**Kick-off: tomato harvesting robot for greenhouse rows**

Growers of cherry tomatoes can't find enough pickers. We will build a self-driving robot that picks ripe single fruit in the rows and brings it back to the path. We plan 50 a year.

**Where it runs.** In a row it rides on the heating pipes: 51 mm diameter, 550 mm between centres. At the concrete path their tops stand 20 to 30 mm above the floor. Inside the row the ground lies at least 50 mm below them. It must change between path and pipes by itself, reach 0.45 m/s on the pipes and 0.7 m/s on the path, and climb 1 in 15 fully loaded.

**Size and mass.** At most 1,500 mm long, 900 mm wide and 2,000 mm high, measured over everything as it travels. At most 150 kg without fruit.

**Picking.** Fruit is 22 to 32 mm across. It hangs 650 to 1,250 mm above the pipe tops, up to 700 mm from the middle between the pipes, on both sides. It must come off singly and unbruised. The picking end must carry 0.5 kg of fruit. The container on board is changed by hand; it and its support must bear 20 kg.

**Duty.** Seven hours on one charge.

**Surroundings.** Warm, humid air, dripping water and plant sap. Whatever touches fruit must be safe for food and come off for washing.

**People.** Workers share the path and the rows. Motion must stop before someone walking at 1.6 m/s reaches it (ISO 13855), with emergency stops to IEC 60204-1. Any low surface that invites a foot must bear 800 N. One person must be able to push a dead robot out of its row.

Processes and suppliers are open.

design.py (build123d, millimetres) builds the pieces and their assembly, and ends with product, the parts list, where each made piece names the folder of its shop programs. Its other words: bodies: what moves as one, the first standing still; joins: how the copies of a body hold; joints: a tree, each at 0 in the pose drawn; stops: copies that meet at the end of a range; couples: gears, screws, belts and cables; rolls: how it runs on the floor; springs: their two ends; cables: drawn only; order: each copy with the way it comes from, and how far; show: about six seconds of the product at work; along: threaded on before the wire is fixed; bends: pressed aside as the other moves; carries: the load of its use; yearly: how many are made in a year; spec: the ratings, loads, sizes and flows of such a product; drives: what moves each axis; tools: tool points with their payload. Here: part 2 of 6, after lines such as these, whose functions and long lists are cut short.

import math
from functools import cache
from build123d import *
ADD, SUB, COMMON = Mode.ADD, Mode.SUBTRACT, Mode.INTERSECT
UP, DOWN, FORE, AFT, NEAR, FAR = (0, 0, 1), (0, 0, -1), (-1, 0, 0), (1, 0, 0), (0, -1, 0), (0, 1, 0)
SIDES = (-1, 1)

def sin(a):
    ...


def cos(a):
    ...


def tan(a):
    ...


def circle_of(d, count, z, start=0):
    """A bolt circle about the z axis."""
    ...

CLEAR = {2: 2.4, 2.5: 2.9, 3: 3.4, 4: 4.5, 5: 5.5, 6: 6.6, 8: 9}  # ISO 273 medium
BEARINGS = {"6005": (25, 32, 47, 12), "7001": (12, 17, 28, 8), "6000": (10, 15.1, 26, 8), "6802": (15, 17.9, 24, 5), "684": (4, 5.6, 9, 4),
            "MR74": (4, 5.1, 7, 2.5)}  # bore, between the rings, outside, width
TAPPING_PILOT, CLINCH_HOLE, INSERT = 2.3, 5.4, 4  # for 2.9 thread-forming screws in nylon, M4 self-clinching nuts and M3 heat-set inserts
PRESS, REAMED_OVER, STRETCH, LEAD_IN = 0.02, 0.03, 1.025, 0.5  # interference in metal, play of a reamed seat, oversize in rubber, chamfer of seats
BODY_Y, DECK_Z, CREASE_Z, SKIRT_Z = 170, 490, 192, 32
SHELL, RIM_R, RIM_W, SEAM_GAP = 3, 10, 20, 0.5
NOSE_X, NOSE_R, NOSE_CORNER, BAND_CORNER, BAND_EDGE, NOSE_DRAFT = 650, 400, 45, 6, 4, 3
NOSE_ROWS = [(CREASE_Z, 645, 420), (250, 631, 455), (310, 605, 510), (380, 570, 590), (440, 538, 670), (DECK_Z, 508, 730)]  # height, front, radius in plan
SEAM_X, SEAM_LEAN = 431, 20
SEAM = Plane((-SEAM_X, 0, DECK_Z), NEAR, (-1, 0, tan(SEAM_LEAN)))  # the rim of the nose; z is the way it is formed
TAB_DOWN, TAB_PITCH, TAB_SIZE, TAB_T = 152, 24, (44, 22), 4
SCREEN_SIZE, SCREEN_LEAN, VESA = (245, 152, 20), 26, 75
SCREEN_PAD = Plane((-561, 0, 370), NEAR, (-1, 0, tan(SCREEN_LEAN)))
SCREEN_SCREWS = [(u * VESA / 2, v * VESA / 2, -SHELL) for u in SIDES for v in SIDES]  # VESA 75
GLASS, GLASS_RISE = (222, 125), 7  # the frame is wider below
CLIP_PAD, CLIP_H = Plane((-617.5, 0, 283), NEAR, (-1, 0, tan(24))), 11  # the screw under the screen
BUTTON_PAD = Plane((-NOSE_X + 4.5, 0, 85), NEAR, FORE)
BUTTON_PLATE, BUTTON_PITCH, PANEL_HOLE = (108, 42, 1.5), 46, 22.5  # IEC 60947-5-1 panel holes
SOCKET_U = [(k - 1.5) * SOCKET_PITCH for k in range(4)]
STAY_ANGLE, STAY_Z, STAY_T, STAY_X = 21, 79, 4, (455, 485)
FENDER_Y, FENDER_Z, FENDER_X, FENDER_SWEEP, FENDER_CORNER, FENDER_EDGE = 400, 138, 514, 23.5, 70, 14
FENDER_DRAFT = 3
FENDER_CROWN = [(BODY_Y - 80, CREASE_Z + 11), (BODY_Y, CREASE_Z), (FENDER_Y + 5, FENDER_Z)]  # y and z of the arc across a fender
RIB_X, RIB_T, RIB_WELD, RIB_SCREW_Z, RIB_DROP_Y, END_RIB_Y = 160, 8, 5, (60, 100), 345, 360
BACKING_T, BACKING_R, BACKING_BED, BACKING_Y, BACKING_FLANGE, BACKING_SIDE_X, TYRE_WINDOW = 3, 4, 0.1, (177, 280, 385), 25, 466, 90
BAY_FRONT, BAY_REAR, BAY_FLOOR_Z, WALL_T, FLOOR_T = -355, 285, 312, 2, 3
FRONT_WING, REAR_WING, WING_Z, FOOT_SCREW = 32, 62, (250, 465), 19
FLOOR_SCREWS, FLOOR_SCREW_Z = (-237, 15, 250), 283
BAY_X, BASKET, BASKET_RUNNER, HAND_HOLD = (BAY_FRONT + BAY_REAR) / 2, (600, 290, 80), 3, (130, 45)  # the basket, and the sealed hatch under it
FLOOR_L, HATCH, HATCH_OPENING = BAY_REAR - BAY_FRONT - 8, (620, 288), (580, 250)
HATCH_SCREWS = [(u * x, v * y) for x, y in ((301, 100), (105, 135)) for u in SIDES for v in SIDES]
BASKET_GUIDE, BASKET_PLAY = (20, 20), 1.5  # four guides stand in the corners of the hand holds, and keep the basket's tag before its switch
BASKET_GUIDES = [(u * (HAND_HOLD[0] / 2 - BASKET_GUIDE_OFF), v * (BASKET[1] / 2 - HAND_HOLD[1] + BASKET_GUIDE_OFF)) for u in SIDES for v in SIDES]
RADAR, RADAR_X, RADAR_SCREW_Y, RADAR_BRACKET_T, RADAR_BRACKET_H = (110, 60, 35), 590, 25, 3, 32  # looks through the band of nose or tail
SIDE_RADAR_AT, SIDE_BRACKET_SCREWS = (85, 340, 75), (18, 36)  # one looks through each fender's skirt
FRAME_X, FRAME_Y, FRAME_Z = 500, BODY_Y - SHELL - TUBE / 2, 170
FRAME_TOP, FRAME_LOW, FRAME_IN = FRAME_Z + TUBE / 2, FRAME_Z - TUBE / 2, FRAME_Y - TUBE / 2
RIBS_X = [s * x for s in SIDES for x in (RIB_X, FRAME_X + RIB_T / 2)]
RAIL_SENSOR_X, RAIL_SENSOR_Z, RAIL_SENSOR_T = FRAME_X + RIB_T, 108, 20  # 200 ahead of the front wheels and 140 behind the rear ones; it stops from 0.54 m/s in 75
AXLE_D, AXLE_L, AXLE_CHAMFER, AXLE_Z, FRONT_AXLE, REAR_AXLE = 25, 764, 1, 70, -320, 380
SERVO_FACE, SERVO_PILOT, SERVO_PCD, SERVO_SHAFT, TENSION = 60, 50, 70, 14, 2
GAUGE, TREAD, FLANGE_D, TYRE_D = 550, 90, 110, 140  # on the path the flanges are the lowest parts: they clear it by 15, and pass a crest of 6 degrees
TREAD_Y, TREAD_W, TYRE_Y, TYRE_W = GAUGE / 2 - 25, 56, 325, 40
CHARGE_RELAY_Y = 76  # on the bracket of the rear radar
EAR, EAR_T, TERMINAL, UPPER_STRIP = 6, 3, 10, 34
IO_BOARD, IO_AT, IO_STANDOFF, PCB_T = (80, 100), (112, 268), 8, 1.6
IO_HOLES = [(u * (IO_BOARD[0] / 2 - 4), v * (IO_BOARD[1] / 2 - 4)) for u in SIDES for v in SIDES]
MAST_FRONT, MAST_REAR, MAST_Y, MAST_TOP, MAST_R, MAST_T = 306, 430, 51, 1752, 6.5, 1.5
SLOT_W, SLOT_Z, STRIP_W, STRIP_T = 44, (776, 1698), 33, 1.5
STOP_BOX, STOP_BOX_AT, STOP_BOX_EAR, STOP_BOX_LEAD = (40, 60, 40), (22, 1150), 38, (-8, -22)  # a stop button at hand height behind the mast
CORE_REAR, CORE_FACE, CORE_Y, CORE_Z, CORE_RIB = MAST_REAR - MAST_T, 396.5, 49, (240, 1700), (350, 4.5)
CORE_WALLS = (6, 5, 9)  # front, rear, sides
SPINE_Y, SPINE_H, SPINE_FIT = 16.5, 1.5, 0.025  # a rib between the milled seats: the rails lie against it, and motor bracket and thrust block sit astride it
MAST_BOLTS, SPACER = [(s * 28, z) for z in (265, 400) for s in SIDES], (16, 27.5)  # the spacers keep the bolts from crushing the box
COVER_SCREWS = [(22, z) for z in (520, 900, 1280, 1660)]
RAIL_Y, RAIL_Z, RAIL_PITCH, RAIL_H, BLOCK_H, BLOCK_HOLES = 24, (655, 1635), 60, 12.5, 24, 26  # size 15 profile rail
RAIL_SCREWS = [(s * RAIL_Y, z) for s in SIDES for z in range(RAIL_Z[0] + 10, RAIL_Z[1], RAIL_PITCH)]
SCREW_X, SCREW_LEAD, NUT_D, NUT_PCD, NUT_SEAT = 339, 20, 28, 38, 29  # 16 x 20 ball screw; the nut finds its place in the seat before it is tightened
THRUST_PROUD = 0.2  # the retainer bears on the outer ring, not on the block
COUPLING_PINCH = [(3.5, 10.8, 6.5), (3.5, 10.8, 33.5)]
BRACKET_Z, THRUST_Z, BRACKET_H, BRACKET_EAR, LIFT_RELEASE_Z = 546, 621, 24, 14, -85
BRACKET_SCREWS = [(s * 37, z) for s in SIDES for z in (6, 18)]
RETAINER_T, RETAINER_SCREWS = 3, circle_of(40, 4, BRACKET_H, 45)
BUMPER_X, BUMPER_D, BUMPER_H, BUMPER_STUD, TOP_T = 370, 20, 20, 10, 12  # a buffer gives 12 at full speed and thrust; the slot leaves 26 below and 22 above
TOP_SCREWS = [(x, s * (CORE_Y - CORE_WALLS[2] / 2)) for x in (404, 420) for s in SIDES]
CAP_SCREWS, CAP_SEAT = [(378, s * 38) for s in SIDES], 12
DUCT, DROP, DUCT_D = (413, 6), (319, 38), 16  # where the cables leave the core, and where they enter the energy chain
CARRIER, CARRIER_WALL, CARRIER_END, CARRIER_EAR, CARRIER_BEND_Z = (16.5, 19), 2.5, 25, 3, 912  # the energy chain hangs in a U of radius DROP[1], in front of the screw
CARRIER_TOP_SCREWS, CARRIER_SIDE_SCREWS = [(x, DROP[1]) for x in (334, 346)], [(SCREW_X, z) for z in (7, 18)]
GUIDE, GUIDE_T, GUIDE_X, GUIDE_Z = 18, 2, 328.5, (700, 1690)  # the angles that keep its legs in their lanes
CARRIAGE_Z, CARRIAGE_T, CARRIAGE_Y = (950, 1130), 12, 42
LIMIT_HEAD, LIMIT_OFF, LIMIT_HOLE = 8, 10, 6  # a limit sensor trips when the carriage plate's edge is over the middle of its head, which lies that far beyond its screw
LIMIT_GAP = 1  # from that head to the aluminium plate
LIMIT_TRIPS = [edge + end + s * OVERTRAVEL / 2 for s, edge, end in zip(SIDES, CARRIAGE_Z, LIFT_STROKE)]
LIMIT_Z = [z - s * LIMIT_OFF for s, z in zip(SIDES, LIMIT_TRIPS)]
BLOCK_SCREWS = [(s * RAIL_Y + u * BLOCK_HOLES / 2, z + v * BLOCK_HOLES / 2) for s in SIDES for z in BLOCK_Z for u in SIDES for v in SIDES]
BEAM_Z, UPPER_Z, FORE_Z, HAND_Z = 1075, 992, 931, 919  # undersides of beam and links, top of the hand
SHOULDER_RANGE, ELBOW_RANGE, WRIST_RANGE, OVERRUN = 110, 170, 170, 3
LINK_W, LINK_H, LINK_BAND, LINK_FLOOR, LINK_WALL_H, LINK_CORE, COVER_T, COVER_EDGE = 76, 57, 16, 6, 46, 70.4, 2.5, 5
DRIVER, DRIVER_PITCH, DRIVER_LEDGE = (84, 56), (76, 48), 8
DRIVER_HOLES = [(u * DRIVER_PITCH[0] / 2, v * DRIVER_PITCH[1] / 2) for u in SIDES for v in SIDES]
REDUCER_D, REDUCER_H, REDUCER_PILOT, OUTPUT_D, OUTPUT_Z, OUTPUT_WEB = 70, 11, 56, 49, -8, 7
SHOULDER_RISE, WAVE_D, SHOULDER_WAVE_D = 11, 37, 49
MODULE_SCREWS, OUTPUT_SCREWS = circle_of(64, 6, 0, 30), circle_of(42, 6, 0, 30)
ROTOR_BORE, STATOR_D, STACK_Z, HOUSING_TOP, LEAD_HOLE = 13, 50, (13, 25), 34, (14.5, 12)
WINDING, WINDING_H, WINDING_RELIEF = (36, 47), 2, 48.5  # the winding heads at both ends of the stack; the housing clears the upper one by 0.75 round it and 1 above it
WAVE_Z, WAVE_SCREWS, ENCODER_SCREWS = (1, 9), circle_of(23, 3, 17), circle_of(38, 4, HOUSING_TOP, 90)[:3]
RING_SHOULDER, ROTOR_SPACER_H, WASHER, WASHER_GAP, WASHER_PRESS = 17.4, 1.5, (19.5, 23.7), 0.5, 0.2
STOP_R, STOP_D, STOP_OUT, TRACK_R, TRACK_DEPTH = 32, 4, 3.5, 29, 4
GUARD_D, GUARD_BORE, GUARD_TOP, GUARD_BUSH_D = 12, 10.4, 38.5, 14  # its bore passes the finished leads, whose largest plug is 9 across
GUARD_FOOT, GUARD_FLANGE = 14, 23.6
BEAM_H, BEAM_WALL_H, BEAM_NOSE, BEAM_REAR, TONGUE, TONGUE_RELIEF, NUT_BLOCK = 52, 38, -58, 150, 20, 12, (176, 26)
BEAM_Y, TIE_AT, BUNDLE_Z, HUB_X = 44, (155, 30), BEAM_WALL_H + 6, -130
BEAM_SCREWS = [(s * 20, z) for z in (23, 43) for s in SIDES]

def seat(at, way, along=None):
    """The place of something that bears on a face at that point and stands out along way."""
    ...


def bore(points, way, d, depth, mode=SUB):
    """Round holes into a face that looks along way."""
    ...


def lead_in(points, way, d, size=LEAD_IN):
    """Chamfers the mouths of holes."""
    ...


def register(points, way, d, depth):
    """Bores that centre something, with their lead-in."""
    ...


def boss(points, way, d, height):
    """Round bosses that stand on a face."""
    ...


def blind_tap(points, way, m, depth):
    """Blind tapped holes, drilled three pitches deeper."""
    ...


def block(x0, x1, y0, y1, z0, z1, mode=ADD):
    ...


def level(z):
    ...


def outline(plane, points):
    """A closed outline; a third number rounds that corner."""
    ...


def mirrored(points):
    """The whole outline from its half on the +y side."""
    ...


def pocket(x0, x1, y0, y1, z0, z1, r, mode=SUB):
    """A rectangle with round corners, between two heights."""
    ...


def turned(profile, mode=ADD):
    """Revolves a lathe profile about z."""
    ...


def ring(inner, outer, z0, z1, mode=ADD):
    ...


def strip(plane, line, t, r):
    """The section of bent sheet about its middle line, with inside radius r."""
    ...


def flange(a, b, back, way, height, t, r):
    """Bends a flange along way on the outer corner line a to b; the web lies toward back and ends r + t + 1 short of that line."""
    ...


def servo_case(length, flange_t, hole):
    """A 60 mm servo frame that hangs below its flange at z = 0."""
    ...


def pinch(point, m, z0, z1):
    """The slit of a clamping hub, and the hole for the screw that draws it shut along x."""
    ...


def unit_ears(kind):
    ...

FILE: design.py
def make_hatch():
    """Battery, fuses, contactors and safety relay are changed through it."""
    with BuildPart() as hatch:
        pocket(-HATCH[0] / 2, HATCH[0] / 2, -HATCH[1] / 2, HATCH[1] / 2, 0, FLOOR_T, 8, ADD)
        bore([(x, y, 0) for x, y in HATCH_SCREWS], DOWN, 5.2, FLOOR_T)
        bore([(x, y, 0) for x, y in BASKET_GUIDES], DOWN, CLEAR[3], FLOOR_T)
    return hatch.part


def make_basket_guide():
    """Its cone leads the basket in."""
    d, height = BASKET_GUIDE
    with BuildPart() as guide:
        turned([(0, 0), (d, 0), (d, 8), (8, height), (0, height)])
        fillet(guide.edges().filter_by(GeomType.CIRCLE).sort_by(Axis.Z)[-1], 3)
        bore([(0, 0, 0)], DOWN, TAPPING_PILOT, 12)
    return guide.part


def make_basket():
    (length, width, height), (span, room) = BASKET, HAND_HOLD
    with BuildPart() as basket:
        for wall, mode in ((0, ADD), (3, SUB)):  # its sides step in at the hand holds, which leaves a hand 50 of room in the bay
            x, y, u = length / 2 - wall, width / 2 - wall, span / 2 + wall
            half = [(x, y, 15 - wall), (u, y, 8 - wall), (u, y - room, 8 + wall), (-u, y - room, 8 + wall), (-u, y, 8 - wall), (-x, y, 15 - wall)]
            extrude(outline(level(wall), mirrored(half)), height - wall, mode=mode)
        with BuildSketch(Plane.XZ), Locations((0, height - 24)):
            SlotOverall(100, 24)
        extrude(amount=width, both=True, mode=SUB)
        for s in SIDES:  # runners
            block(30 - length / 2, length / 2 - 30, s * 75, s * 90, -BASKET_RUNNER, 0)
    return basket.part


def make_radar_bracket():
    """Shares its screws with the stays."""
    t, side = RADAR_BRACKET_T, FRAME_IN - STAY_T - RADAR_BRACKET_T / 2
    with BuildPart() as bracket:
        extrude(strip(level(FRAME_Z), mirrored([(12 - STAY_X[0], side), (t / 2 - RADAR_X, side)]), t, t), RADAR_BRACKET_H / 2, both=True)
        for s in SIDES:
            bore([(-x, s * (FRAME_IN - STAY_T), FRAME_Z) for x in STAY_X], (0, s, 0), 6.6, t)
        bore([(-RADAR_X, s * RADAR_SCREW_Y, FRAME_Z) for s in SIDES], FORE, CLEAR[4], t)
        bore([(-RADAR_X, 0, FRAME_Z)], FORE, 16, t)
        bore([(-RADAR_X, v - CHARGE_RELAY_Y, FRAME_Z) for _, v in unit_ears("charge relay")], FORE, 4, t)
    return bracket.part


def make_side_bracket():
    """Holds a side radar, about whose back it is drawn, to a fender rib."""
    t, rib = RADAR_BRACKET_T, RIB_X - RIB_T / 2 - SIDE_RADAR_AT[0]
    with BuildPart() as bracket:
        extrude(strip(Plane.XZ, [(-RADAR_SCREW_Y - 10, -t / 2), (rib - t / 2, -t / 2), (rib - t / 2, SIDE_BRACKET_SCREWS[1] + 8)], t, t), RADAR_BRACKET_H / 2, both=True)
        bore([(s * RADAR_SCREW_Y, 0, 0) for s in SIDES], UP, CLEAR[4], t)
        bore([(0, 0, 0)], UP, 16, t)
        bore([(rib, 0, w) for w in SIDE_BRACKET_SCREWS], AFT, 4, t)
    return bracket.part


def make_radar():
    width, height, depth = RADAR
    with BuildPart() as radar:
        pocket(-width / 2, width / 2, -height / 2, height / 2, 2, depth, 8, ADD)
        pocket(-RADAR_SCREW_Y - 8, RADAR_SCREW_Y + 8, -15, 15, 0, 2, 3, ADD)
        chamfer(radar.faces().sort_by(Axis.Z)[-1].edges(), 4)
        bore([(s * RADAR_SCREW_Y, 0, 0) for s in SIDES], DOWN, 4, 8)
        boss([(0, 0, 0)], DOWN, 14, 16)  # plug
    return radar.part


def bare_board(size, holes):
    pocket(-size[0] / 2, size[0] / 2, -size[1] / 2, size[1] / 2, 0, PCB_T, 2, ADD)
    bore([(x, y, PCB_T) for x, y in holes], UP, 3.2, PCB_T)


def make_io_board():
    with BuildPart() as board:
        bare_board(IO_BOARD, IO_HOLES)
    return board.part


def make_driver_board():
    with BuildPart() as board:
        bare_board(DRIVER, DRIVER_HOLES)
    return board.part


def make_shorting_relay():
    """Stands on a joint's driver board. Without power it falls shut and shorts the motor's windings, which brakes the joint."""
    with BuildPart() as relay:
        block(-14.5, 14.5, -6.4, 6.4, PCB_T, PCB_T + 15.7)
    return relay.part


# ================================================================ covers
def seam_x(z):
    return SEAM_X + (DECK_Z - z) * tan(SEAM_LEAN)


def nose_plan(z, front, radius, corner, wall):
    """A level section of the nose: a bowed front between drafted sides."""
    half, slope = BODY_Y - wall, tan(NOSE_DRAFT) * cos(SEAM_LEAN)
    with BuildSketch(level(z)) as plan:
        Polygon(*mirrored([(-x, half - (x - seam_x(z)) * slope) for x in (700, 300)])[::-1], align=None)
        with Locations((radius - front, 0)):
            Circle(radius, mode=COMMON)
        fillet(plan.vertices().sort_by(Axis.X)[:2], corner - wall)
    return plan.sketch


def sunk_pad(plane, width, height, wall):
    with BuildSketch(plane.offset(-wall)) as pad:
        RectangleRounded(width + wall, height + wall, 6)
    extrude(pad.sketch, 30, taper=-35, mode=SUB)


@cache
def end_body(wall, low=-130):
    """Nose and tail as one solid, that much inside the skin, and on down to where the forming tool ends."""
    with BuildPart() as body:
        plans = []
        for below, (z, x, r), above in zip([NOSE_ROWS[0], *NOSE_ROWS], NOSE_ROWS, [*NOSE_ROWS[1:], NOSE_ROWS[-1]]):
            lean, drop = (below[1] - above[1]) / (above[0] - below[0]), {CREASE_Z: BAND_EDGE + 2, DECK_Z: wall}.get(z, 0)
            plans.append(nose_plan(z - drop, x + lean * drop - wall * math.hypot(1, lean), r - wall, NOSE_CORNER, wall))
        loft(plans)
        fillet([e for e in body.edges().group_by(Axis.Z)[-1] if e.center().X < -301], RIM_R - wall)
        top = CREASE_Z - wall
        with BuildPart(mode=Mode.PRIVATE) as band:
            boss([(NOSE_R - NOSE_X, 0, low)], UP, 2 * (NOSE_R - wall), top - low)
            sides = mirrored([(z, BODY_Y - wall - z * tan(NOSE_DRAFT)) for z in (-60, 200)])
            extrude(outline(Plane(SEAM.origin, SEAM.z_dir, SEAM.y_dir), sides), 800, both=True, mode=COMMON)
            fillet([e for e in band.edges() if e.length > 250 and e.center().X < -600 and abs(e.center().Y) > 100], BAND_CORNER - wall)
            fillet(band.edges().group_by(Axis.Z)[-1].sort_by(Axis.X)[:-1], BAND_EDGE - wall)
        add(band.part)
        sunk_pad(SCREEN_PAD, SCREEN_SIZE[0] + 40, SCREEN_SIZE[1] + 2, wall)
        sunk_pad(BUTTON_PAD, BUTTON_PLATE[0] + 30, BUTTON_PLATE[1] + 2, wall)
    return body.part


def tab_plane(side):
    """Where a seam tab lies behind the front seam: x is toward the nose, z is inward."""
    return Plane(SEAM.from_local_coords((-side * (BODY_Y - SHELL), -TAB_DOWN, 0)), SEAM.z_dir, (0, -side, 0))


def nose_tab_screw(side):
    return tab_plane(side).location * Rot(0, -NOSE_DRAFT, 0) * seat((TAB_PITCH / 2, 0, -SHELL), DOWN)


def band_screw(side):
    way = (-cos(STAY_ANGLE), side * sin(STAY_ANGLE), 0)
    return seat(Vector(NOSE_R - NOSE_X, 0, STAY_Z) + Vector(way) * NOSE_R, way)


def hem_points():
    """The lower edge of the nose, seen the way it is formed and trimmed."""
    points = [(NOSE_R - NOSE_X - NOSE_R * cos(a), NOSE_R * sin(a), SKIRT_Z) for a in (-28, 0, 28)]
    return [(p.X, p.Y) for p in (SEAM.to_local_coords(Vector(*p)) for p in points)]


def end_shell(own_holes):
    """The formed shell on its rim, trimmed and drilled; nose and tail differ in the holes above the band."""
    add(SEAM.to_local_coords(end_body(0)))
    add(SEAM.to_local_coords(end_body(SHELL, -140)), mode=SUB)
    block(-300, 300, -800, 200, -400, 0, SUB)
    with BuildSketch() as offcut:
        with BuildLine():
            hem = ThreePointArc(*hem_points())
            Polyline(hem @ 1, ((hem @ 1).X, -800), ((hem @ 0).X, -800), hem @ 0)
        make_face()
    extrude(offcut.sketch, 200, mode=SUB)
    holes = [(place(s), CLEAR[4]) for place in (nose_tab_screw, band_screw) for s in SIDES]
    holes += [(BUTTON_PAD.location * Pos(s * BUTTON_PITCH / 2, 0), PANEL_HOLE) for s in SIDES]
    for place, d in holes + own_holes:
        with Locations(SEAM.location.inverse() * place):
            Cylinder(d / 2, 4 * SHELL, mode=SUB)


def make_nose():
    with BuildPart() as nose:
        end_shell([(SCREEN_PAD.location, PANEL_HOLE), (CLIP_PAD.location, CLEAR[4]), *[(SCREEN_PAD.location * Pos(u, v), CLEAR[4]) for u, v, _ in SCREEN_SCREWS]])
    return nose.part


def make_tail():
    with BuildPart() as tail:
        end_shell([(SCREEN_PAD.location * Pos(u, 0), PANEL_HOLE) for u in SOCKET_U])
    return tail.part


def make_seam_tab():
    half = TAB_SIZE[0] / 2
    with BuildPart() as tab:
        extrude(strip(Plane.XZ, [(-half, TAB_T / 2), (0, TAB_T / 2), (half, TAB_T / 2 + half * tan(NOSE_DRAFT))], TAB_T, TAB_T), TAB_SIZE[1] / 2, both=True)
        with Locations(Pos(-TAB_PITCH / 2, 0), Rot(0, -NOSE_DRAFT, 0) * Pos(TAB_PITCH / 2, 0)):
            Cylinder(2, 4 * TAB_T, mode=SUB)
    return tab.part


def make_right_stay():
    """Holds the band of the nose, or of the tail, to the long tube."""
    screw = band_screw(1)
    way, along = Plane(screw).z_dir, Vector(sin(STAY_ANGLE), cos(STAY_ANGLE))
    spot, y = screw.position - way * (SHELL + 0.2 + STAY_T / 2), FRAME_IN - STAY_T / 2
    corner, tip = spot - along * ((spot.Y - y) / along.Y), spot + along * 10
    with BuildPart() as stay:
        extrude(strip(level(STAY_Z), [(corner.X + 25, y), (corner.X, y), (tip.X, tip.Y)], STAY_T, STAY_T), 14, both=True)
        web = [(corner.X + 25, STAY_Z - 14), (corner.X + 25, STAY_Z + 14), (-FRAME_X - 20, FRAME_TOP - 4, 10), (12 - STAY_X[0], FRAME_TOP - 4, 4), (12 - STAY_X[0], FRAME_LOW + 4, 4), (-FRAME_X - 5, FRAME_LOW + 4, 10)]
        extrude(outline(Plane.XZ.offset(-FRAME_IN), web), STAY_T)
        bore([(-x, FRAME_IN, FRAME_Z) for x in STAY_X], FAR, 6.6, STAY_T)
        bore([spot + way * STAY_T], way, 4, 2 * STAY_T)
    return stay.part


def make_left_stay():
    with BuildPart() as stay:
        add(mirror(make_right_stay(), Plane.XZ, mode=Mode.PRIVATE))
    return stay.part


WING_X = (BAY_FRONT - FRONT_WING + 14, BAY_REAR + REAR_WING - 14)
PANEL_SCREWS = [(x, z) for x in WING_X for z in WING_Z] + [(x, FLOOR_SCREW_Z) for x in FLOOR_SCREWS]
PANEL_TAB = tab_plane(1).from_local_coords((-TAB_PITCH / 2, 0, -SHELL))


def make_right_panel():
    low, top, end = FRAME_LOW + 2, DECK_Z - RIM_R - 1, SEAM_X - SEAM_GAP
    with BuildPart() as panel:
        web = mirrored([(top, seam_x(top) - SEAM_GAP), (low, seam_x(low) - SEAM_GAP, 3)])
        extrude(outline(Plane.XZ.offset(-BODY_Y), [(p[1], p[0], *p[2:]) for p in web]), SHELL)
        flange((-end, BODY_Y, DECK_Z), (end, BODY_Y, DECK_Z), DOWN, NEAR, RIM_W, SHELL, RIM_R - SHELL)
        bore([(x, BODY_Y, z) for x, z in PANEL_SCREWS], FAR, 5.2, SHELL)
        bore([(s * PANEL_TAB.X, BODY_Y, PANEL_TAB.Z) for s in SIDES], FAR, CLEAR[4], SHELL)
        bore([(s * x, BODY_Y, FRAME_Z) for s in SIDES for x in STAY_X], FAR, 6.6, SHELL)
        with BuildSketch(Plane.XZ.offset(-BODY_Y)), Locations(*[(x, low) for x in RIBS_X]):  # under the fender, for the ribs and their welds
            RectangleRounded(RIB_T + 2 * RIB_WELD + 2, 2 * (FRAME_TOP - 1 - low), 2)
        extrude(amount=SHELL, mode=SUB)
    return panel.part


def make_left_panel():
    with BuildPart() as panel:
        add(mirror(make_right_panel(), Plane.XZ, mode=Mode.PRIVATE))
    return panel.part


@cache
def fender_body(wall, inner=BODY_Y):
    """The right fender as one solid, that much inside the skin, from y = inner outward."""
    half, back = FENDER_Y - wall, 300
    end = FENDER_X - wall / cos(FENDER_SWEEP) + wall * tan(FENDER_SWEEP)
    corner, root = FENDER_CORNER - wall, end + back * tan(FENDER_SWEEP)
    with BuildPart() as body:
        extrude(outline(level(SKIRT_Z), [(-root, half - back), (root, half - back), (end, half, corner), (-end, half, corner)]), 200, taper=FENDER_DRAFT)
        with BuildSketch(Plane.YZ):
            with BuildLine():
                crown = ThreePointArc(*[(y, z - wall) for y, z in FENDER_CROWN])
                Polyline(crown @ 1, (FENDER_CROWN[-1][0], 300), (FENDER_CROWN[0][0], 300), crown @ 0)
            make_face()
        extrude(amount=700, both=True, mode=SUB)
        fillet([e for e in body.faces().sort_by(Axis.Z)[-1].edges() if e.center().Y > BODY_Y - 40], FENDER_EDGE - wall)
        split(bisect_by=Plane.XZ.offset(-inner), keep=Keep.BOTTOM)
    return body.part


SKIRT_WAY = (0, cos(FENDER_DRAFT), sin(FENDER_DRAFT))


def skirt_point(x, z, wall=0):
    return Vector(x, FENDER_Y - wall - (z - SKIRT_Z) * tan(FENDER_DRAFT), z)


def make_fender():
    with BuildPart() as fender:
        add(fender_body(0, BODY_Y + SEAM_GAP))
        add(fender_body(SHELL), mode=SUB)
        bore([skirt_point(s * RIB_X, z) for s in SIDES for z in RIB_SCREW_Z], SKIRT_WAY, 5.2, SHELL + 1)
    return fender.part


def under_crown(y, down):
    """The y and z of the point that far under the inside of a fender's top."""
    arc = Edge.make_three_point_arc(*FENDER_CROWN)
    return y, arc.arc_center.Y + math.sqrt(arc.radius ** 2 - (y - arc.arc_center.X) ** 2) - SHELL - down


BACKING_LINE = [under_crown(y, BACKING_BED + BACKING_T / 2) for y in BACKING_Y]  # the middle of its two flats, which follow the crown within 0.8
BACKING_FLATS = [Plane((0, *a), AFT, (0, a[1] - b[1], b[0] - a[0])) for a, b in zip(BACKING_LINE, BACKING_LINE[1:])]


def make_fender_backing():
    """A shallow channel."""
    (inner, _, outer), (first, second), end = BACKING_LINE, BACKING_FLATS, FRAME_X + RIB_T
    wide, relief = math.dist(*BACKING_LINE[1:]), BACKING_R + 2 * BACKING_T
    with BuildPart() as backing:
        extrude(strip(Plane.YZ, [(inner[0], inner[1] - BACKING_FLANGE), *BACKING_LINE, (outer[0], outer[1] - BACKING_FLANGE)], BACKING_T, BACKING_R), end, both=True)
        with BuildSketch(first), Locations(*[(x, 0) for x in RIBS_X]):
            RectangleRounded(RIB_T + 2 * RIB_WELD, 2 * relief, 2)
        extrude(amount=2 * BACKING_FLANGE, both=True, mode=SUB)
        for s in SIDES:
            corner = [(BACKING_SIDE_X, wide + relief), (BACKING_SIDE_X, wide - relief - 2, 10), (end, END_RIB_Y - BACKING_Y[1] + 2), (end, wide + relief)]
            extrude(outline(second, [(s * x, *rest) for x, *rest in corner][::-s]), 2 * BACKING_FLANGE, both=True, mode=SUB)
        with BuildSketch(second), Locations(*[(s * REAR_AXLE, TYRE_Y + TYRE_W / 2 + 4 - BACKING_Y[1]) for s in SIDES]):
            RectangleRounded(TYRE_WINDOW, TYRE_W + 4, 10)
        extrude(amount=BACKING_T, both=True, mode=SUB)
    return backing.part


def under_backing(y):
    """The y and z of a point on the backing's underside."""
    flat = BACKING_FLATS[y > BACKING_Y[1]].offset(-BACKING_T / 2)
    return y, flat.origin.Z + (y - flat.origin.Y) * flat.y_dir.Z / flat.y_dir.Y


def rib_top(root, tip):
    return [under_backing(y) for y in (tip, BACKING_Y[1] - 0.5, root)]


def make_fender_rib():
    """Carries the fender's backing and skirt, and a side radar."""
    root, step = BODY_Y - SHELL, BACKING_Y[2] - BACKING_R - BACKING_T
    low, high = (skirt_point(0, z, SHELL) for z in (RIB_SCREW_Z[0] - 12, RIB_SCREW_Z[1] + 8))
    web = [(root, FRAME_LOW), (RIB_DROP_Y, high.Z + 5, 15), (RIB_DROP_Y, low.Z, 6), (low.Y, low.Z), (high.Y, high.Z), (step, high.Z, 3), *rib_top(root, step)]
    with BuildPart() as rib:
        extrude(outline(Plane.YZ, web), RIB_T / 2, both=True)
        blind_tap([skirt_point(0, z) - Vector(SKIRT_WAY) * SHELL * cos(FENDER_DRAFT) for z in RIB_SCREW_Z], SKIRT_WAY, 4, 9)
        bore([(RIB_T / 2, SIDE_RADAR_AT[1] + w, SIDE_RADAR_AT[2]) for w in SIDE_BRACKET_SCREWS], AFT, CLEAR[4], RIB_T)
    return rib.part


def make_end_rib():
    """Caps a long tube, carries the end of the fender's backing, and holds a rail sensor over the pipe."""
    root, y, low = FRAME_IN + 3, GAUGE / 2, RAIL_SENSOR_Z - 18
    top = rib_top(BODY_Y - SHELL, END_RIB_Y)
    web = [(root, top[-1][1], 3), (root, FRAME_LOW + 3, 3), (BODY_Y, FRAME_LOW + 3, 10), (y - 18, low, 10), (y + 18, low, 10), (END_RIB_Y, top[0][1] - 14, 6), *top]
    with BuildPart() as rib:
        extrude(outline(Plane.YZ, web), RIB_T / 2, both=True)
        bore([(RIB_T / 2, y, RAIL_SENSOR_Z + s * 8) for s in SIDES], AFT, 4, RIB_T)
    return rib.part


def make_screen():
    width, height, depth = SCREEN_SIZE
    with BuildPart() as screen:
        pocket(-width / 2, width / 2, -height / 2, height / 2, 0, depth, 5, ADD)
        chamfer(screen.faces().sort_by(Axis.Z)[-1].edges(), 1.5)
        pocket(-GLASS[0] / 2, GLASS[0] / 2, GLASS_RISE - GLASS[1] / 2, GLASS_RISE + GLASS[1] / 2, depth - 0.8, depth, 1)
        bore([(u, v, 0) for u, v, _ in SCREEN_SCREWS], DOWN, 4, 8)
        boss([(0, 0, 0)], DOWN, 18, 12)  # plug
    return screen.part


def make_lead_clip():
    """Takes the pull off the screen's supply plug when the nose is drawn off."""
    with BuildPart() as clip:
        boss([(0, 0, -SHELL)], DOWN, 10, CLIP_H + 4)
        bore([(0, 0, -SHELL)], UP, 4, CLIP_H - 4)
        bore([(0, 5, -SHELL - CLIP_H)], FAR, 4, 10)
    return clip.part


def make_button_plate():
    with BuildPart() as plate:
        with BuildSketch():
            RectangleRounded(*BUTTON_PLATE[:2], 12)
        extrude(amount=BUTTON_PLATE[2])
        bore([(s * BUTTON_PITCH / 2, 0, BUTTON_PLATE[2]) for s in SIDES], UP, PANEL_HOLE, BUTTON_PLATE[2])
    return plate.part


def panel_body():
    """The threaded body and terminals of a 22 mm panel device, behind the face at z = 0."""
    boss([(0, 0, 0)], DOWN, 22, 22)
    block(-7, 7, -7, 7, -36, -22)


def make_stop_button():
    with BuildPart() as button:
        panel_body()
        turned([(0, 0), (26, 0), (26, 3), (18, 3), (18, 8), (29, 8), (29, 13), (24, 16.5), (12, 18), (0, 18)])
    return button.part


def make_push_button():
    with BuildPart() as button:
        panel_body()
        turned([(0, 0), (28, 0), (28, 4, 1), (22, 4), (22, 6, 1), (0, 6)])
    return button.part


def make_isolator():
    with BuildPart() as switch:
        panel_body()
        turned([(0, 0), (48, 0), (48, 6, 2), (0, 6)])
        pocket(-5, 5, -21, 21, 6, 20, 3, ADD)
    return switch.part


def make_charge_socket():
    with BuildPart() as socket:
        panel_body()
        turned([(0, 0), (34, 0), (34, 3), (27, 3), (27, 14, 1.5), (0, 14)])
    return socket.part


def make_release_knob():
    """One, pulled and locked by a quarter turn, lifts both wheel brakes, so that the robot is pushed out of a row."""
    with BuildPart() as knob:
        panel_body()
        turned([(0, 0), (28, 0), (28, 3), (12, 3), (12, 18), (36, 22, 1), (36, 30, 2), (0, 30)])
    return knob.part


def make_basket_switch():
    """Reads the tag in the basket's end."""
    with BuildPart() as switch:
        panel_body()
        turned([(0, 0), (28, 0), (28, 8, 2), (0, 8)])
    return switch.part


def make_stop_box():
    width, height, depth = STOP_BOX
    with BuildPart() as box:
        pocket(-width / 2, width / 2, -height / 2, height / 2, 0, depth, 6, ADD)
        pocket(-8, 8, -STOP_BOX_EAR - 6, STOP_BOX_EAR + 6, 0, EAR_T, 4, ADD)
        bore([(0, 0, depth)], UP, 22, depth - 3)
        pocket(-14, 0, -27, -8, 0, 18, 2)  # the lead's way to the contact block
        bore([(0, s * STOP_BOX_EAR, 0) for s in SIDES], DOWN, CLEAR[4], EAR_T)
    return box.part


def make_legend_ring():
    with BuildPart() as legend:
        ring(PANEL_HOLE, 38, 0, 1)
    return legend.part


# ================================================================ mast
CORE_RIBS = [(CORE_RIB[0], CORE_Y - CORE_RIB[1], 1), (CORE_RIB[0], CORE_Y, 1), (CORE_REAR, CORE_Y, 5.5)]
CORE_SECTION = mirrored([(CORE_FACE - SPINE_H, SPINE_Y), (CORE_FACE, SPINE_Y), (CORE_FACE, CORE_Y - CORE_RIB[1]), *CORE_RIBS])
STOP_BOX_SCREWS = [(STOP_BOX_AT[0], STOP_BOX_AT[1] + s * STOP_BOX_EAR) for s in SIDES]
STOP_BOX_HOLE = (STOP_BOX_AT[0] + STOP_BOX_LEAD[0], STOP_BOX_AT[1] + STOP_BOX_LEAD[1])
CORE_HOLLOW = mirrored([(CORE_FACE + CORE_WALLS[0], CORE_Y - CORE_WALLS[2], 1), (CORE_REAR - CORE_WALLS[1], CORE_Y - CORE_WALLS[2], 1)])


def make_mast_core():
    """An extrusion: a box that ducts the cables, with two ribs, and with seats for the rails that are milled in one pass."""
    with BuildPart() as core:
        extrude(outline(level(CORE_Z[0]), CORE_SECTION), CORE_Z[1] - CORE_Z[0])
        extrude(outline(level(CORE_Z[0]), CORE_HOLLOW), CORE_Z[1] - CORE_Z[0], mode=SUB)
        front = CORE_WALLS[0]
        bore([(CORE_FACE, y, z) for y, z in RAIL_SCREWS], FORE, 4, front)
        bore([(CORE_FACE - SPINE_H, 0, z) for z in LIMIT_Z], FORE, 4, front + SPINE_H)
        bore([(CORE_FACE, y, base + z) for base in (BRACKET_Z, THRUST_Z) for y, z in BRACKET_SCREWS], FORE, 5, front)
        bore([(CORE_FACE - SPINE_H, 0, z) for z in LIMIT_TRIPS], FORE, LIMIT_HOLE, front + SPINE_H)
        bore([(CORE_FACE, y, z) for y, z in MAST_BOLTS], FORE, SPACER[0] + 0.5, front)
        bore([(CORE_REAR, y, z) for y, z in MAST_BOLTS], AFT, CLEAR[8], CORE_WALLS[1])
        bore([(CORE_REAR, s * y, z) for y, z in COVER_SCREWS for s in SIDES], AFT, 4, CORE_WALLS[1])
        bore([(CORE_REAR, y, z) for y, z in STOP_BOX_SCREWS], AFT, 4, CORE_WALLS[1])
        bore([(CORE_REAR, *STOP_BOX_HOLE)], AFT, 10, CORE_WALLS[1])
        blind_tap([(x, y, CORE_Z[1]) for x, y in TOP_SCREWS], UP, 4, 10)
    return core.part


def make_mast_spacer():
    with BuildPart() as spacer:
        ring(10, SPACER[0], 0, SPACER[1])
    return spacer.part


def rail_section(gap):
    """A size 15 profile rail that stands on x = 0 and looks toward -x."""
    return mirrored([(0, 7.5 + gap), (-4 - gap, 7.5 + gap), (-5.5 - gap, 6 + gap), (-7.5 + gap, 6 + gap), (-9 + gap, 7.5 + gap), (-RAIL_H - gap, 7.5 + gap)])


def make_rail():
    with BuildPart() as rail:
        extrude(outline(level(RAIL_Z[0]), rail_section(0)), RAIL_Z[1] - RAIL_Z[0])
        holes = [(-RAIL_H, 0, z) for y, z in RAIL_SCREWS if y > 0]
        bore(holes, FORE, CLEAR[4], RAIL_H)
        bore(holes, FORE, 7.5, 5.3)
    return rail.part


RAIL_BLOCK_HOLES = [(-BLOCK_H, u * BLOCK_HOLES / 2, v * BLOCK_HOLES / 2) for u in SIDES for v in SIDES]


def make_rail_block():
    with BuildPart() as slider:
        block(-BLOCK_H, -4.5, -17, 17, -20, 20)
        block(-BLOCK_H + 0.5, -4.5, -16.5, 16.5, -28.5, 28.5)  # end caps and wipers
        extrude(outline(Plane.XY, rail_section(0.03)), 30, both=True, mode=SUB)
        bore(RAIL_BLOCK_HOLES, FORE, 4, 6.5)
    return slider.part


def screw_bracket(front):
    """The outline that the motor bracket and the thrust block share, about the ball screw's axis."""
    rear = CORE_FACE - SCREW_X
    groove = [(rear, SPINE_Y + SPINE_FIT), (rear - 5, SPINE_Y + SPINE_FIT, 2.7)]
    extrude(outline(Plane.XY, mirrored([(front, SERVO_FACE / 2, 4), (rear - BRACKET_EAR, SERVO_FACE / 2, 2.7), (rear - BRACKET_EAR, 43), (rear, 43), *groove])), BRACKET_H)
    bore([(rear, y, z) for y, z in BRACKET_SCREWS], AFT, CLEAR[5], BRACKET_EAR)


def make_motor_bracket():
    with BuildPart() as bracket:
        screw_bracket(-SERVO_FACE / 2)
        register([(0, 0, 0)], DOWN, SERVO_PILOT, BRACKET_H)
        blind_tap(circle_of(SERVO_PCD, 4, 0, 45), DOWN, 5, 12)
    return bracket.part


def make_thrust_block():
    _, _, seat_d, width = BEARINGS["7001"]
    with BuildPart() as thrust:
        screw_bracket(-24)
        register([(0, 0, BRACKET_H)], UP, seat_d, 2 * width - THRUST_PROUD)
        bore([(0, 0, BRACKET_H)], UP, 24, BRACKET_H)
        blind_tap(RETAINER_SCREWS, UP, 4, 10)
        blind_tap([(BUMPER_X - SCREW_X, 0, BRACKET_H)], UP, 6, BUMPER_STUD + 2)
    return thrust.part


def make_bearing_retainer():
    with BuildPart() as retainer:
        pocket(-20.5, 20.5, -20.5, 20.5, 0, RETAINER_T, 6, ADD)
        bore([(0, 0, RETAINER_T)], UP, 23, RETAINER_T)
        bore([(x, y, RETAINER_T) for x, y, _ in RETAINER_SCREWS], UP, CLEAR[4], RETAINER_T)
    return retainer.part


def make_top_plate():
    """Goes down over the ball screw's top bearing, whose outer ring floats in its H7 bore as the mast warms."""
    seat_d = BEARINGS["6000"][2]
    with BuildPart() as plate:
        pocket(MAST_FRONT + MAST_T + 0.3, CORE_REAR - 0.3, -CORE_Y, CORE_Y, 0, TOP_T, 5.5, ADD)
        register([(SCREW_X, 0, TOP_T)], UP, seat_d, TOP_T)
        lead_in([(SCREW_X, 0, 0)], DOWN, seat_d)
        bore([(*DUCT, TOP_T), (*DROP, TOP_T)], UP, DUCT_D, TOP_T)
        bore([(x, y, TOP_T) for x, y in TOP_SCREWS], UP, CLEAR[4], TOP_T)
        bore([(x, y, TOP_T) for x, y in CAP_SCREWS + CARRIER_TOP_SCREWS], UP, 4, TOP_T)
        bore([(BUMPER_X, 0, TOP_T)], UP, 6, TOP_T)
    return plate.part


SCREW_SHOULDER = THRUST_Z + BRACKET_H + THRUST_PROUD
LOCK_NUT_Z = SCREW_SHOULDER - 2 * BEARINGS["7001"][3]
TOP_BEARING_Z = CORE_Z[1] + (TOP_T - BEARINGS["6000"][3]) / 2


def make_ball_screw():
    with BuildPart() as screw:
        turned([(0, BRACKET_Z + 40), (10, BRACKET_Z + 40, 0.5), (10, LOCK_NUT_Z - 18), (12, LOCK_NUT_Z - 18, 0.5), (12, SCREW_SHOULDER), (16, SCREW_SHOULDER),
                (16, TOP_BEARING_Z - 3), (14, TOP_BEARING_Z - 3), (14, TOP_BEARING_Z), (10, TOP_BEARING_Z), (10, TOP_BEARING_Z + 10, 0.5), (0, TOP_BEARING_Z + 10)])
    return screw.part


def make_ball_nut():
    with BuildPart() as nut:
        ring(16.1, 48, -10, 0)
        block(-20, 20, -30, 30, -10, 0, COMMON)
        ring(16.1, NUT_D - 0.04, 0, 45)
        bore(circle_of(NUT_PCD, 4, 0, 45), UP, CLEAR[5], 10)
    return nut.part


def make_lock_nut():
    with BuildPart() as nut:
        with BuildSketch(level(-16)):
            RegularPolygon(17 / 2, 6, major_radius=False)
        extrude(amount=8)
        boss([(0, 0, -8)], UP, 16.5, 8)
        bore([(0, 0, 0)], UP, 12, 16)
    return nut.part

def make_coupling():
    with BuildPart() as coupling:
        turned([(SERVO_SHAFT, 0), (30, 0, 0.5), (30, 13), (28, 13), (28, 27), (30, 27), (30, 40, 0.5), (10, 40), (10, 20), (SERVO_SHAFT, 20)])
        for point, z in zip(COUPLING_PINCH, (0, 25)):
            pinch(point, 3, z, z + 15)
    return coupling.part


def make_lift_servo():
    with BuildPart() as servo:
        servo_case(125, 7, CLEAR[5])
        block(-12, 12, -14, 14, -137, -125)  # plug
        block(-6, 6, 29, 42, LIFT_RELEASE_Z - 6, LIFT_RELEASE_Z + 6)  # release of the brake, for a Bowden cable
    return servo.part


def make_lift_servo_shaft():
    with BuildPart() as shaft:
        boss([(0, 0, -29.9)], UP, SERVO_SHAFT, 59.9)
    return shaft.part


def make_bumper():
    with BuildPart() as bumper:
        turned([(0, -BUMPER_STUD), (6, -BUMPER_STUD), (6, 0), (BUMPER_D, 0), (BUMPER_D, BUMPER_H, 1), (0, BUMPER_H)])
    return bumper.part


def carrier_end(z0, z1):
    """The last link of the energy chain, about its axis."""
    (x, y), wall = (size / 2 for size in CARRIER), CARRIER_WALL
    pocket(-x, x, -y, y, z0, z1, 1, ADD)
    pocket(wall - x, x - wall, wall - y, y - wall, z0, z1, 1)


def make_fixed_carrier_end():
    with BuildPart() as end:
        block(0, CARRIER_TOP_SCREWS[-1][0] - DROP[0] + 5, -6, 6, -CARRIER_EAR, 0)
        carrier_end(-CARRIER_END, 0)
        bore([(x - DROP[0], 0, 0) for x, _ in CARRIER_TOP_SCREWS], UP, CLEAR[4], CARRIER_EAR)
    return end.part


def make_moving_carrier_end():
    face = DROP[1] - NUT_BLOCK[1]
    with BuildPart() as end:
        block(2, SCREW_X - DROP[0] + 6, face - CARRIER_EAR, face, 0, CARRIER_END)
        carrier_end(0, CARRIER_END)
        bore([(x - DROP[0], face, z) for x, z in CARRIER_SIDE_SCREWS], FAR, CLEAR[4], CARRIER_EAR)
    return end.part


def make_carrier_guide():
    with BuildPart() as guide:
        extrude(outline(Plane.XY, [(0, 0), (GUIDE, 0), (GUIDE, GUIDE_T), (GUIDE_T, GUIDE_T), (GUIDE_T, GUIDE), (0, GUIDE)]), (GUIDE_Z[1] - GUIDE_Z[0]) / 2, both=True)
    return guide.part


def make_limit_sensor():
    with BuildPart() as sensor:
        block(-5, 5, -6, LIMIT_OFF, 0, 6)
        block(-5, 5, LIMIT_OFF - LIMIT_HEAD / 2, LIMIT_OFF + LIMIT_HEAD / 2, 0, BLOCK_H - SPINE_H - LIMIT_GAP)
        boss([(0, LIMIT_OFF, 0)], DOWN, LIMIT_HOLE - 0.2, SPINE_H + CORE_WALLS[0])  # the sleeve of its lead, which also keeps it from turning
        bore([(0, 0, 6)], UP, CLEAR[4], 6)
    return sensor.part


def make_carriage_plate():
    """Lies between the rail blocks (z = 0) and the head beam."""
    with BuildPart() as plate:
        pocket(-CARRIAGE_Y, CARRIAGE_Y, CARRIAGE_Z[0] - BEAM_Z, CARRIAGE_Z[1] - BEAM_Z, 0, CARRIAGE_T, 4, ADD)
        holes = [(y, z - BEAM_Z, CARRIAGE_T) for y, z in BLOCK_SCREWS]
        bore(holes, UP, CLEAR[4], CARRIAGE_T)
        bore(holes, UP, 8, 5)
        bore([(y, z, 0) for y, z in BEAM_SCREWS], DOWN, CLEAR[5], CARRIAGE_T)
        bore([(y, z, 0) for y, z in BEAM_SCREWS], DOWN, 9.5, 5)
    return plate.part


COVER_Z, COVER_SEAM_Y = (DECK_Z + SEAM_GAP, CORE_Z[1] + TOP_T), 0.4


def mast_cover():
    front, rear, side = MAST_FRONT + MAST_T / 2, MAST_REAR - MAST_T / 2, MAST_Y - MAST_T / 2
    with BuildPart() as cover:
        extrude(strip(level(COVER_Z[0]), [(front, COVER_SEAM_Y), (front, side), (rear, side), (rear, COVER_SEAM_Y)], MAST_T, MAST_R - MAST_T), COVER_Z[1] - COVER_Z[0])
        slot = [(-1, SLOT_Z[0]), (SLOT_W / 2, SLOT_Z[0], 3), (SLOT_W / 2, SLOT_Z[1], 3), (-1, SLOT_Z[1])]
        extrude(outline(Plane.YZ.offset(MAST_FRONT), slot), MAST_T, mode=SUB)
        bore([(MAST_REAR, y, z) for y, z in COVER_SCREWS], AFT, 5.2, MAST_T)
    return cover.part


def make_right_mast_cover():
    with BuildPart() as cover:
        add(mast_cover())
        bore([(MAST_REAR, y, z) for y, z in STOP_BOX_SCREWS], AFT, 5.2, MAST_T)
        bore([(MAST_REAR, *STOP_BOX_HOLE)], AFT, 11, MAST_T)
    return cover.part


def make_left_mast_cover():
    with BuildPart() as cover:
        add(mirror(mast_cover(), Plane.XZ, mode=Mode.PRIVATE))
    return cover.part


def make_slot_strip():
    """Two strip brushes meet in the slot and shut it. Their bristles are drawn parted round the head beam's tongue and its cables."""
    side, low, high = TONGUE / 2 + 0.2, BEAM_Z + TONGUE_RELIEF - 1, BEAM_Z + BUNDLE_Z + 7
    edge = [(0.1, CORE_Z[1] - 0.5), (0.1, high + 3), (side, high), (side, low), (0.1, low - 3), (0.1, SLOT_Z[0] - 8)]
    with BuildPart() as brush:
        extrude(outline(Plane.YZ, [*edge, (STRIP_W, edge[-1][1]), (STRIP_W, edge[0][1])]), STRIP_T / 2, both=True)
    return brush.part


def make_mast_cap():
    high = MAST_TOP - COVER_Z[1]
    with BuildPart() as cap:
        for wall, mode in ((0, ADD), (2.5, SUB)):
            with BuildSketch(Plane.YZ.offset(MAST_FRONT + wall)) as end:
                Rectangle(2 * (MAST_Y - wall), high - wall, align=(Align.CENTER, Align.MIN))
                fillet(end.vertices().group_by(Axis.Y)[-1], 20 - wall)
            form = extrude(end.sketch, MAST_REAR - MAST_FRONT - 2 * wall, mode=Mode.PRIVATE)
            edges = [e for e in form.edges() if e.center().Z > 1 and e.bounding_box().size.X < 1]
            add(form.fillet(MAST_R - wall, edges), mode=mode)
        boss([(x, y, 0) for x, y in CAP_SCREWS], UP, 13, high - 7)
        bore([(x, y, high) for x, y in CAP_SCREWS], UP, CLEAR[4], high)
        bore([(x, y, high) for x, y in CAP_SCREWS], UP, 8, high - CAP_SEAT)
    return cap.part


# ================================================================ joint module, the same in shoulder, elbow and wrist but for the shoulder's larger reducer and longer guard tube
def make_reducer_ring(rise=0, wave=WAVE_D):
    """Flexspline and outer race of a hollow strain wave unit."""
    top, cup = REDUCER_H + rise, max(OUTPUT_D, wave + 3) + 0.1
    with BuildPart() as reducer:
        turned([(OUTPUT_D + 0.1, -1.5), (REDUCER_PILOT - 0.03, -1.5), (REDUCER_PILOT - 0.03, 0), (REDUCER_D, 0, 0.3), (REDUCER_D, top, 0.3), (REDUCER_PILOT, top), (REDUCER_PILOT, top - 1.5),
                (cup, top - 1.5), (cup, 7.05), (OUTPUT_D + 6.1, 4), (OUTPUT_D + 0.1, 0.95)])
        bore(MODULE_SCREWS, DOWN, CLEAR[3], top)
        bore([(s * STOP_R, 0, 0) for s in SIDES], DOWN, STOP_D + 0.05, 5)
    return reducer.part


def make_reducer_output(rise=0, wave=WAVE_D):
    """Circular spline and inner race of the crossed roller bearing."""
    seat_d, cup = BEARINGS["6802"][2] + REAMED_OVER, max(OUTPUT_D, wave + 3) - 0.03  # the rotor's lower bearing floats in its bore
    with BuildPart() as output:
        turned([(seat_d, OUTPUT_Z, 0.3), (OUTPUT_D - 0.03, OUTPUT_Z, 0.3), (OUTPUT_D - 0.03, 1), (OUTPUT_D + 6, 4), (cup, 7), (cup, 8.5 + rise), (wave + 0.1, 8.5 + rise), (wave + 0.1, 0.5 + rise), (seat_d, 0.5 + rise)])
        bore([(x, y, OUTPUT_Z) for x, y, _ in OUTPUT_SCREWS], DOWN, 3, 6.5)
    return output.part


def make_wave_generator(wave=WAVE_D):
    with BuildPart() as generator:
        turned([(15.02, WAVE_Z[0]), (wave, WAVE_Z[0]), (wave, WAVE_Z[1]), (15.02, WAVE_Z[1], 0.3)])
        bore([(x, y, WAVE_Z[1]) for x, y, _ in WAVE_SCREWS], UP, 2.5, 6)
    return generator.part


LOW_BEARING_Z, HIGH_BEARING_Z = WAVE_Z[0] - ROTOR_SPACER_H - BEARINGS["6802"][3], HOUSING_TOP - 1 - BEARINGS["6802"][3]
WASHER_Z, ENCODER_Z, ROTOR_TOP = LOW_BEARING_Z - WASHER_GAP, HOUSING_TOP - 1 + ROTOR_SPACER_H, HOUSING_TOP + 2
ROTOR_SHAFT = [(ROTOR_BORE, LOW_BEARING_Z, 0.3), (15, LOW_BEARING_Z, 0.3), (15, WAVE_Z[1]), (30, WAVE_Z[1], 0.3), (30, STACK_Z[1], 0.3), (RING_SHOULDER, STACK_Z[1]), (RING_SHOULDER, HIGH_BEARING_Z),
               (15, HIGH_BEARING_Z), (15, ROTOR_TOP, 0.3), (ROTOR_BORE, ROTOR_TOP, 0.3)]
ROTOR_SPACER = [(15.05, 0), (RING_SHOULDER, 0), (RING_SHOULDER, ROTOR_SPACER_H), (15.05, ROTOR_SPACER_H)]
MOTOR_HOUSING = [(STATOR_D + 0.05, REDUCER_H - 1.4, 0.4), (REDUCER_PILOT - 0.04, REDUCER_H - 1.4, 0.3), (REDUCER_PILOT - 0.04, REDUCER_H), (REDUCER_D, REDUCER_H, 0.3), (REDUCER_D, REDUCER_H + 3, 0.3), (56, REDUCER_H + 3),
                 (56, HOUSING_TOP, 0.5), (21.5, HOUSING_TOP), (21.5, HOUSING_TOP - 1), (24 - PRESS / 2, HOUSING_TOP - 1), (24 - PRESS / 2, HIGH_BEARING_Z, 0.3),
                 (WINDING_RELIEF, HIGH_BEARING_Z), (WINDING_RELIEF, STACK_Z[1]), (STATOR_D + 0.05, STACK_Z[1])]


def make_rotor_spacer():
    """One is the lower bearing's shoulder, under the wave generator. The other sets the encoder ring square, 0.8 under its head."""
    with BuildPart() as spacer:
        turned(ROTOR_SPACER)
    return spacer.part


def make_rotor_shaft():
    """Ferritic, because it is the back iron of the magnet ring that is glued on it."""
    with BuildPart() as shaft:
        turned(ROTOR_SHAFT)
        bore(WAVE_SCREWS, UP, CLEAR[2.5], 8)
        bore(WAVE_SCREWS, DOWN, 5, 8)
    return shaft.part


def make_motor_housing():
    with BuildPart() as housing:
        turned(MOTOR_HOUSING)
        bore([(x, y, REDUCER_H + 3) for x, y, _ in MODULE_SCREWS], UP, CLEAR[3], 3)
        bore(ENCODER_SCREWS, UP, 2.5, 6)
        bore([(*LEAD_HOLE, HOUSING_TOP)], UP, 5, 6)  # the stator's leads pass it as crimped contacts, and get their plug's housing above it
    return housing.part


def make_stator():
    with BuildPart() as stator:
        ring(34, STATOR_D, *STACK_Z)
        ring(*WINDING, STACK_Z[0] - WINDING_H, STACK_Z[1] + WINDING_H)
    return stator.part


def make_ring(inner, outer, z0, z1):
    with BuildPart() as piece:
        ring(inner, outer, z0, z1)
    return piece.part


def make_encoder_head():
    with BuildPart() as head:
        ring(GUARD_BUSH_D + 2, 45, HOUSING_TOP + 2.8, HOUSING_TOP + 4)
        block(11, 30, -30, 30, HOUSING_TOP, HOUSING_TOP + 4, SUB)
        boss(ENCODER_SCREWS, UP, 5.5, 2.8)
        bore(ENCODER_SCREWS, DOWN, CLEAR[2.5], 4)
        block(3, 11, -18, -10, HOUSING_TOP + 4, HOUSING_TOP + 9)  # plug
        block(-15, -10, -7.5, 7.5, HOUSING_TOP + 4, HOUSING_TOP + 9)  # Wiegand coil: it counts the turns while the supply is off
    return head.part


def make_lip_seal():
    with BuildPart() as seal:
        turned([(OUTPUT_D + 0.6, -5.6), (REDUCER_PILOT + 0.2, -5.6), (REDUCER_PILOT + 0.2, -1.6), (54, -1.6), (54, -4.4), (51, -4.4), (50, -2.6), (OUTPUT_D - 0.35, -3), (OUTPUT_D - 0.35, -3.8)])
    return seal.part


def guard_profile(rise):
    foot, flange_top, top = OUTPUT_Z - OUTPUT_WEB, WASHER_Z + rise, GUARD_TOP + rise
    return [(GUARD_BORE, foot, 0.6), (GUARD_FOOT, foot, 0.4), (GUARD_FOOT, OUTPUT_Z), (GUARD_FLANGE, OUTPUT_Z), (GUARD_FLANGE, flange_top, 0.3), (GUARD_D, flange_top), (GUARD_D, top, 0.2), (GUARD_BORE, top)]


def make_guard_tube(rise=0):
    """Keeps the cables off the spinning rotor shaft. Its flange sets it square, so that it leans 0.1 at most of the 0.5 that it has, and carries the wave washer."""
    with BuildPart() as tube:
        turned(guard_profile(rise))
    return tube.part


def make_shoulder_guard_tube():
    return make_guard_tube(SHOULDER_RISE)


GUARD_BUSH = [(GUARD_D - 0.1, GUARD_TOP - 2, 0.3), (GUARD_BUSH_D, GUARD_TOP - 2), (GUARD_BUSH_D, GUARD_TOP + 1.5, 0.3), (GUARD_BORE, GUARD_TOP + 1.5, 1), (GUARD_BORE, GUARD_TOP), (GUARD_D - 0.1, GUARD_TOP)]


def make_guard_bush():
    """Covers the tube's rim where the cables bend away."""
    with BuildPart() as bush:
        turned(GUARD_BUSH)
    return bush.part


def reducer_seat(x):
    """The bore, tapped holes and stop pin hole of a module in a link's floor."""
    register([(x, 0, LINK_FLOOR)], UP, REDUCER_PILOT, LINK_FLOOR)
    lead_in([(x, 0, 0)], DOWN, REDUCER_PILOT, 0.3)  # for the lip seal
    bore([(x + u, v, LINK_FLOOR) for u, v, _ in MODULE_SCREWS], UP, 3, LINK_FLOOR)
    bore([(x + STOP_R, 0, LINK_FLOOR)], UP, STOP_D - PRESS, LINK_FLOOR)


def output_seat(top, swing, middle=0):
    """The top of a boss that is bolted to a reducer's output: register, holes, and the track and lug for the stop pin."""
    lug = 180 - swing - OVERRUN - math.degrees(STOP_D / 2 / STOP_R)
    with BuildSketch(level(top - TRACK_DEPTH)) as track:
        Circle(50)
        Circle(TRACK_R, mode=SUB)
        Polygon((0, 0), *[(r * cos(a - middle), r * sin(a - middle)) for r, a in ((70, -lug), (90, 0), (70, lug))], align=None, mode=SUB)
        fillet([v for v in track.vertices() if abs(v.Y) > 0.1 and math.hypot(v.X, v.Y) < STOP_R], 3.2)
    extrude(track.sketch, TRACK_DEPTH, mode=SUB)
    bore([(0, 0, top)], UP, OUTPUT_D, 1)
    lead_in([(0, 0, top)], UP, OUTPUT_D, 0.3)
    bore([(x, y, top) for x, y, _ in OUTPUT_SCREWS], UP, CLEAR[3], 1 + OUTPUT_WEB)
    register([(0, 0, top - 1)], UP, GUARD_FOOT - PRESS, OUTPUT_WEB)
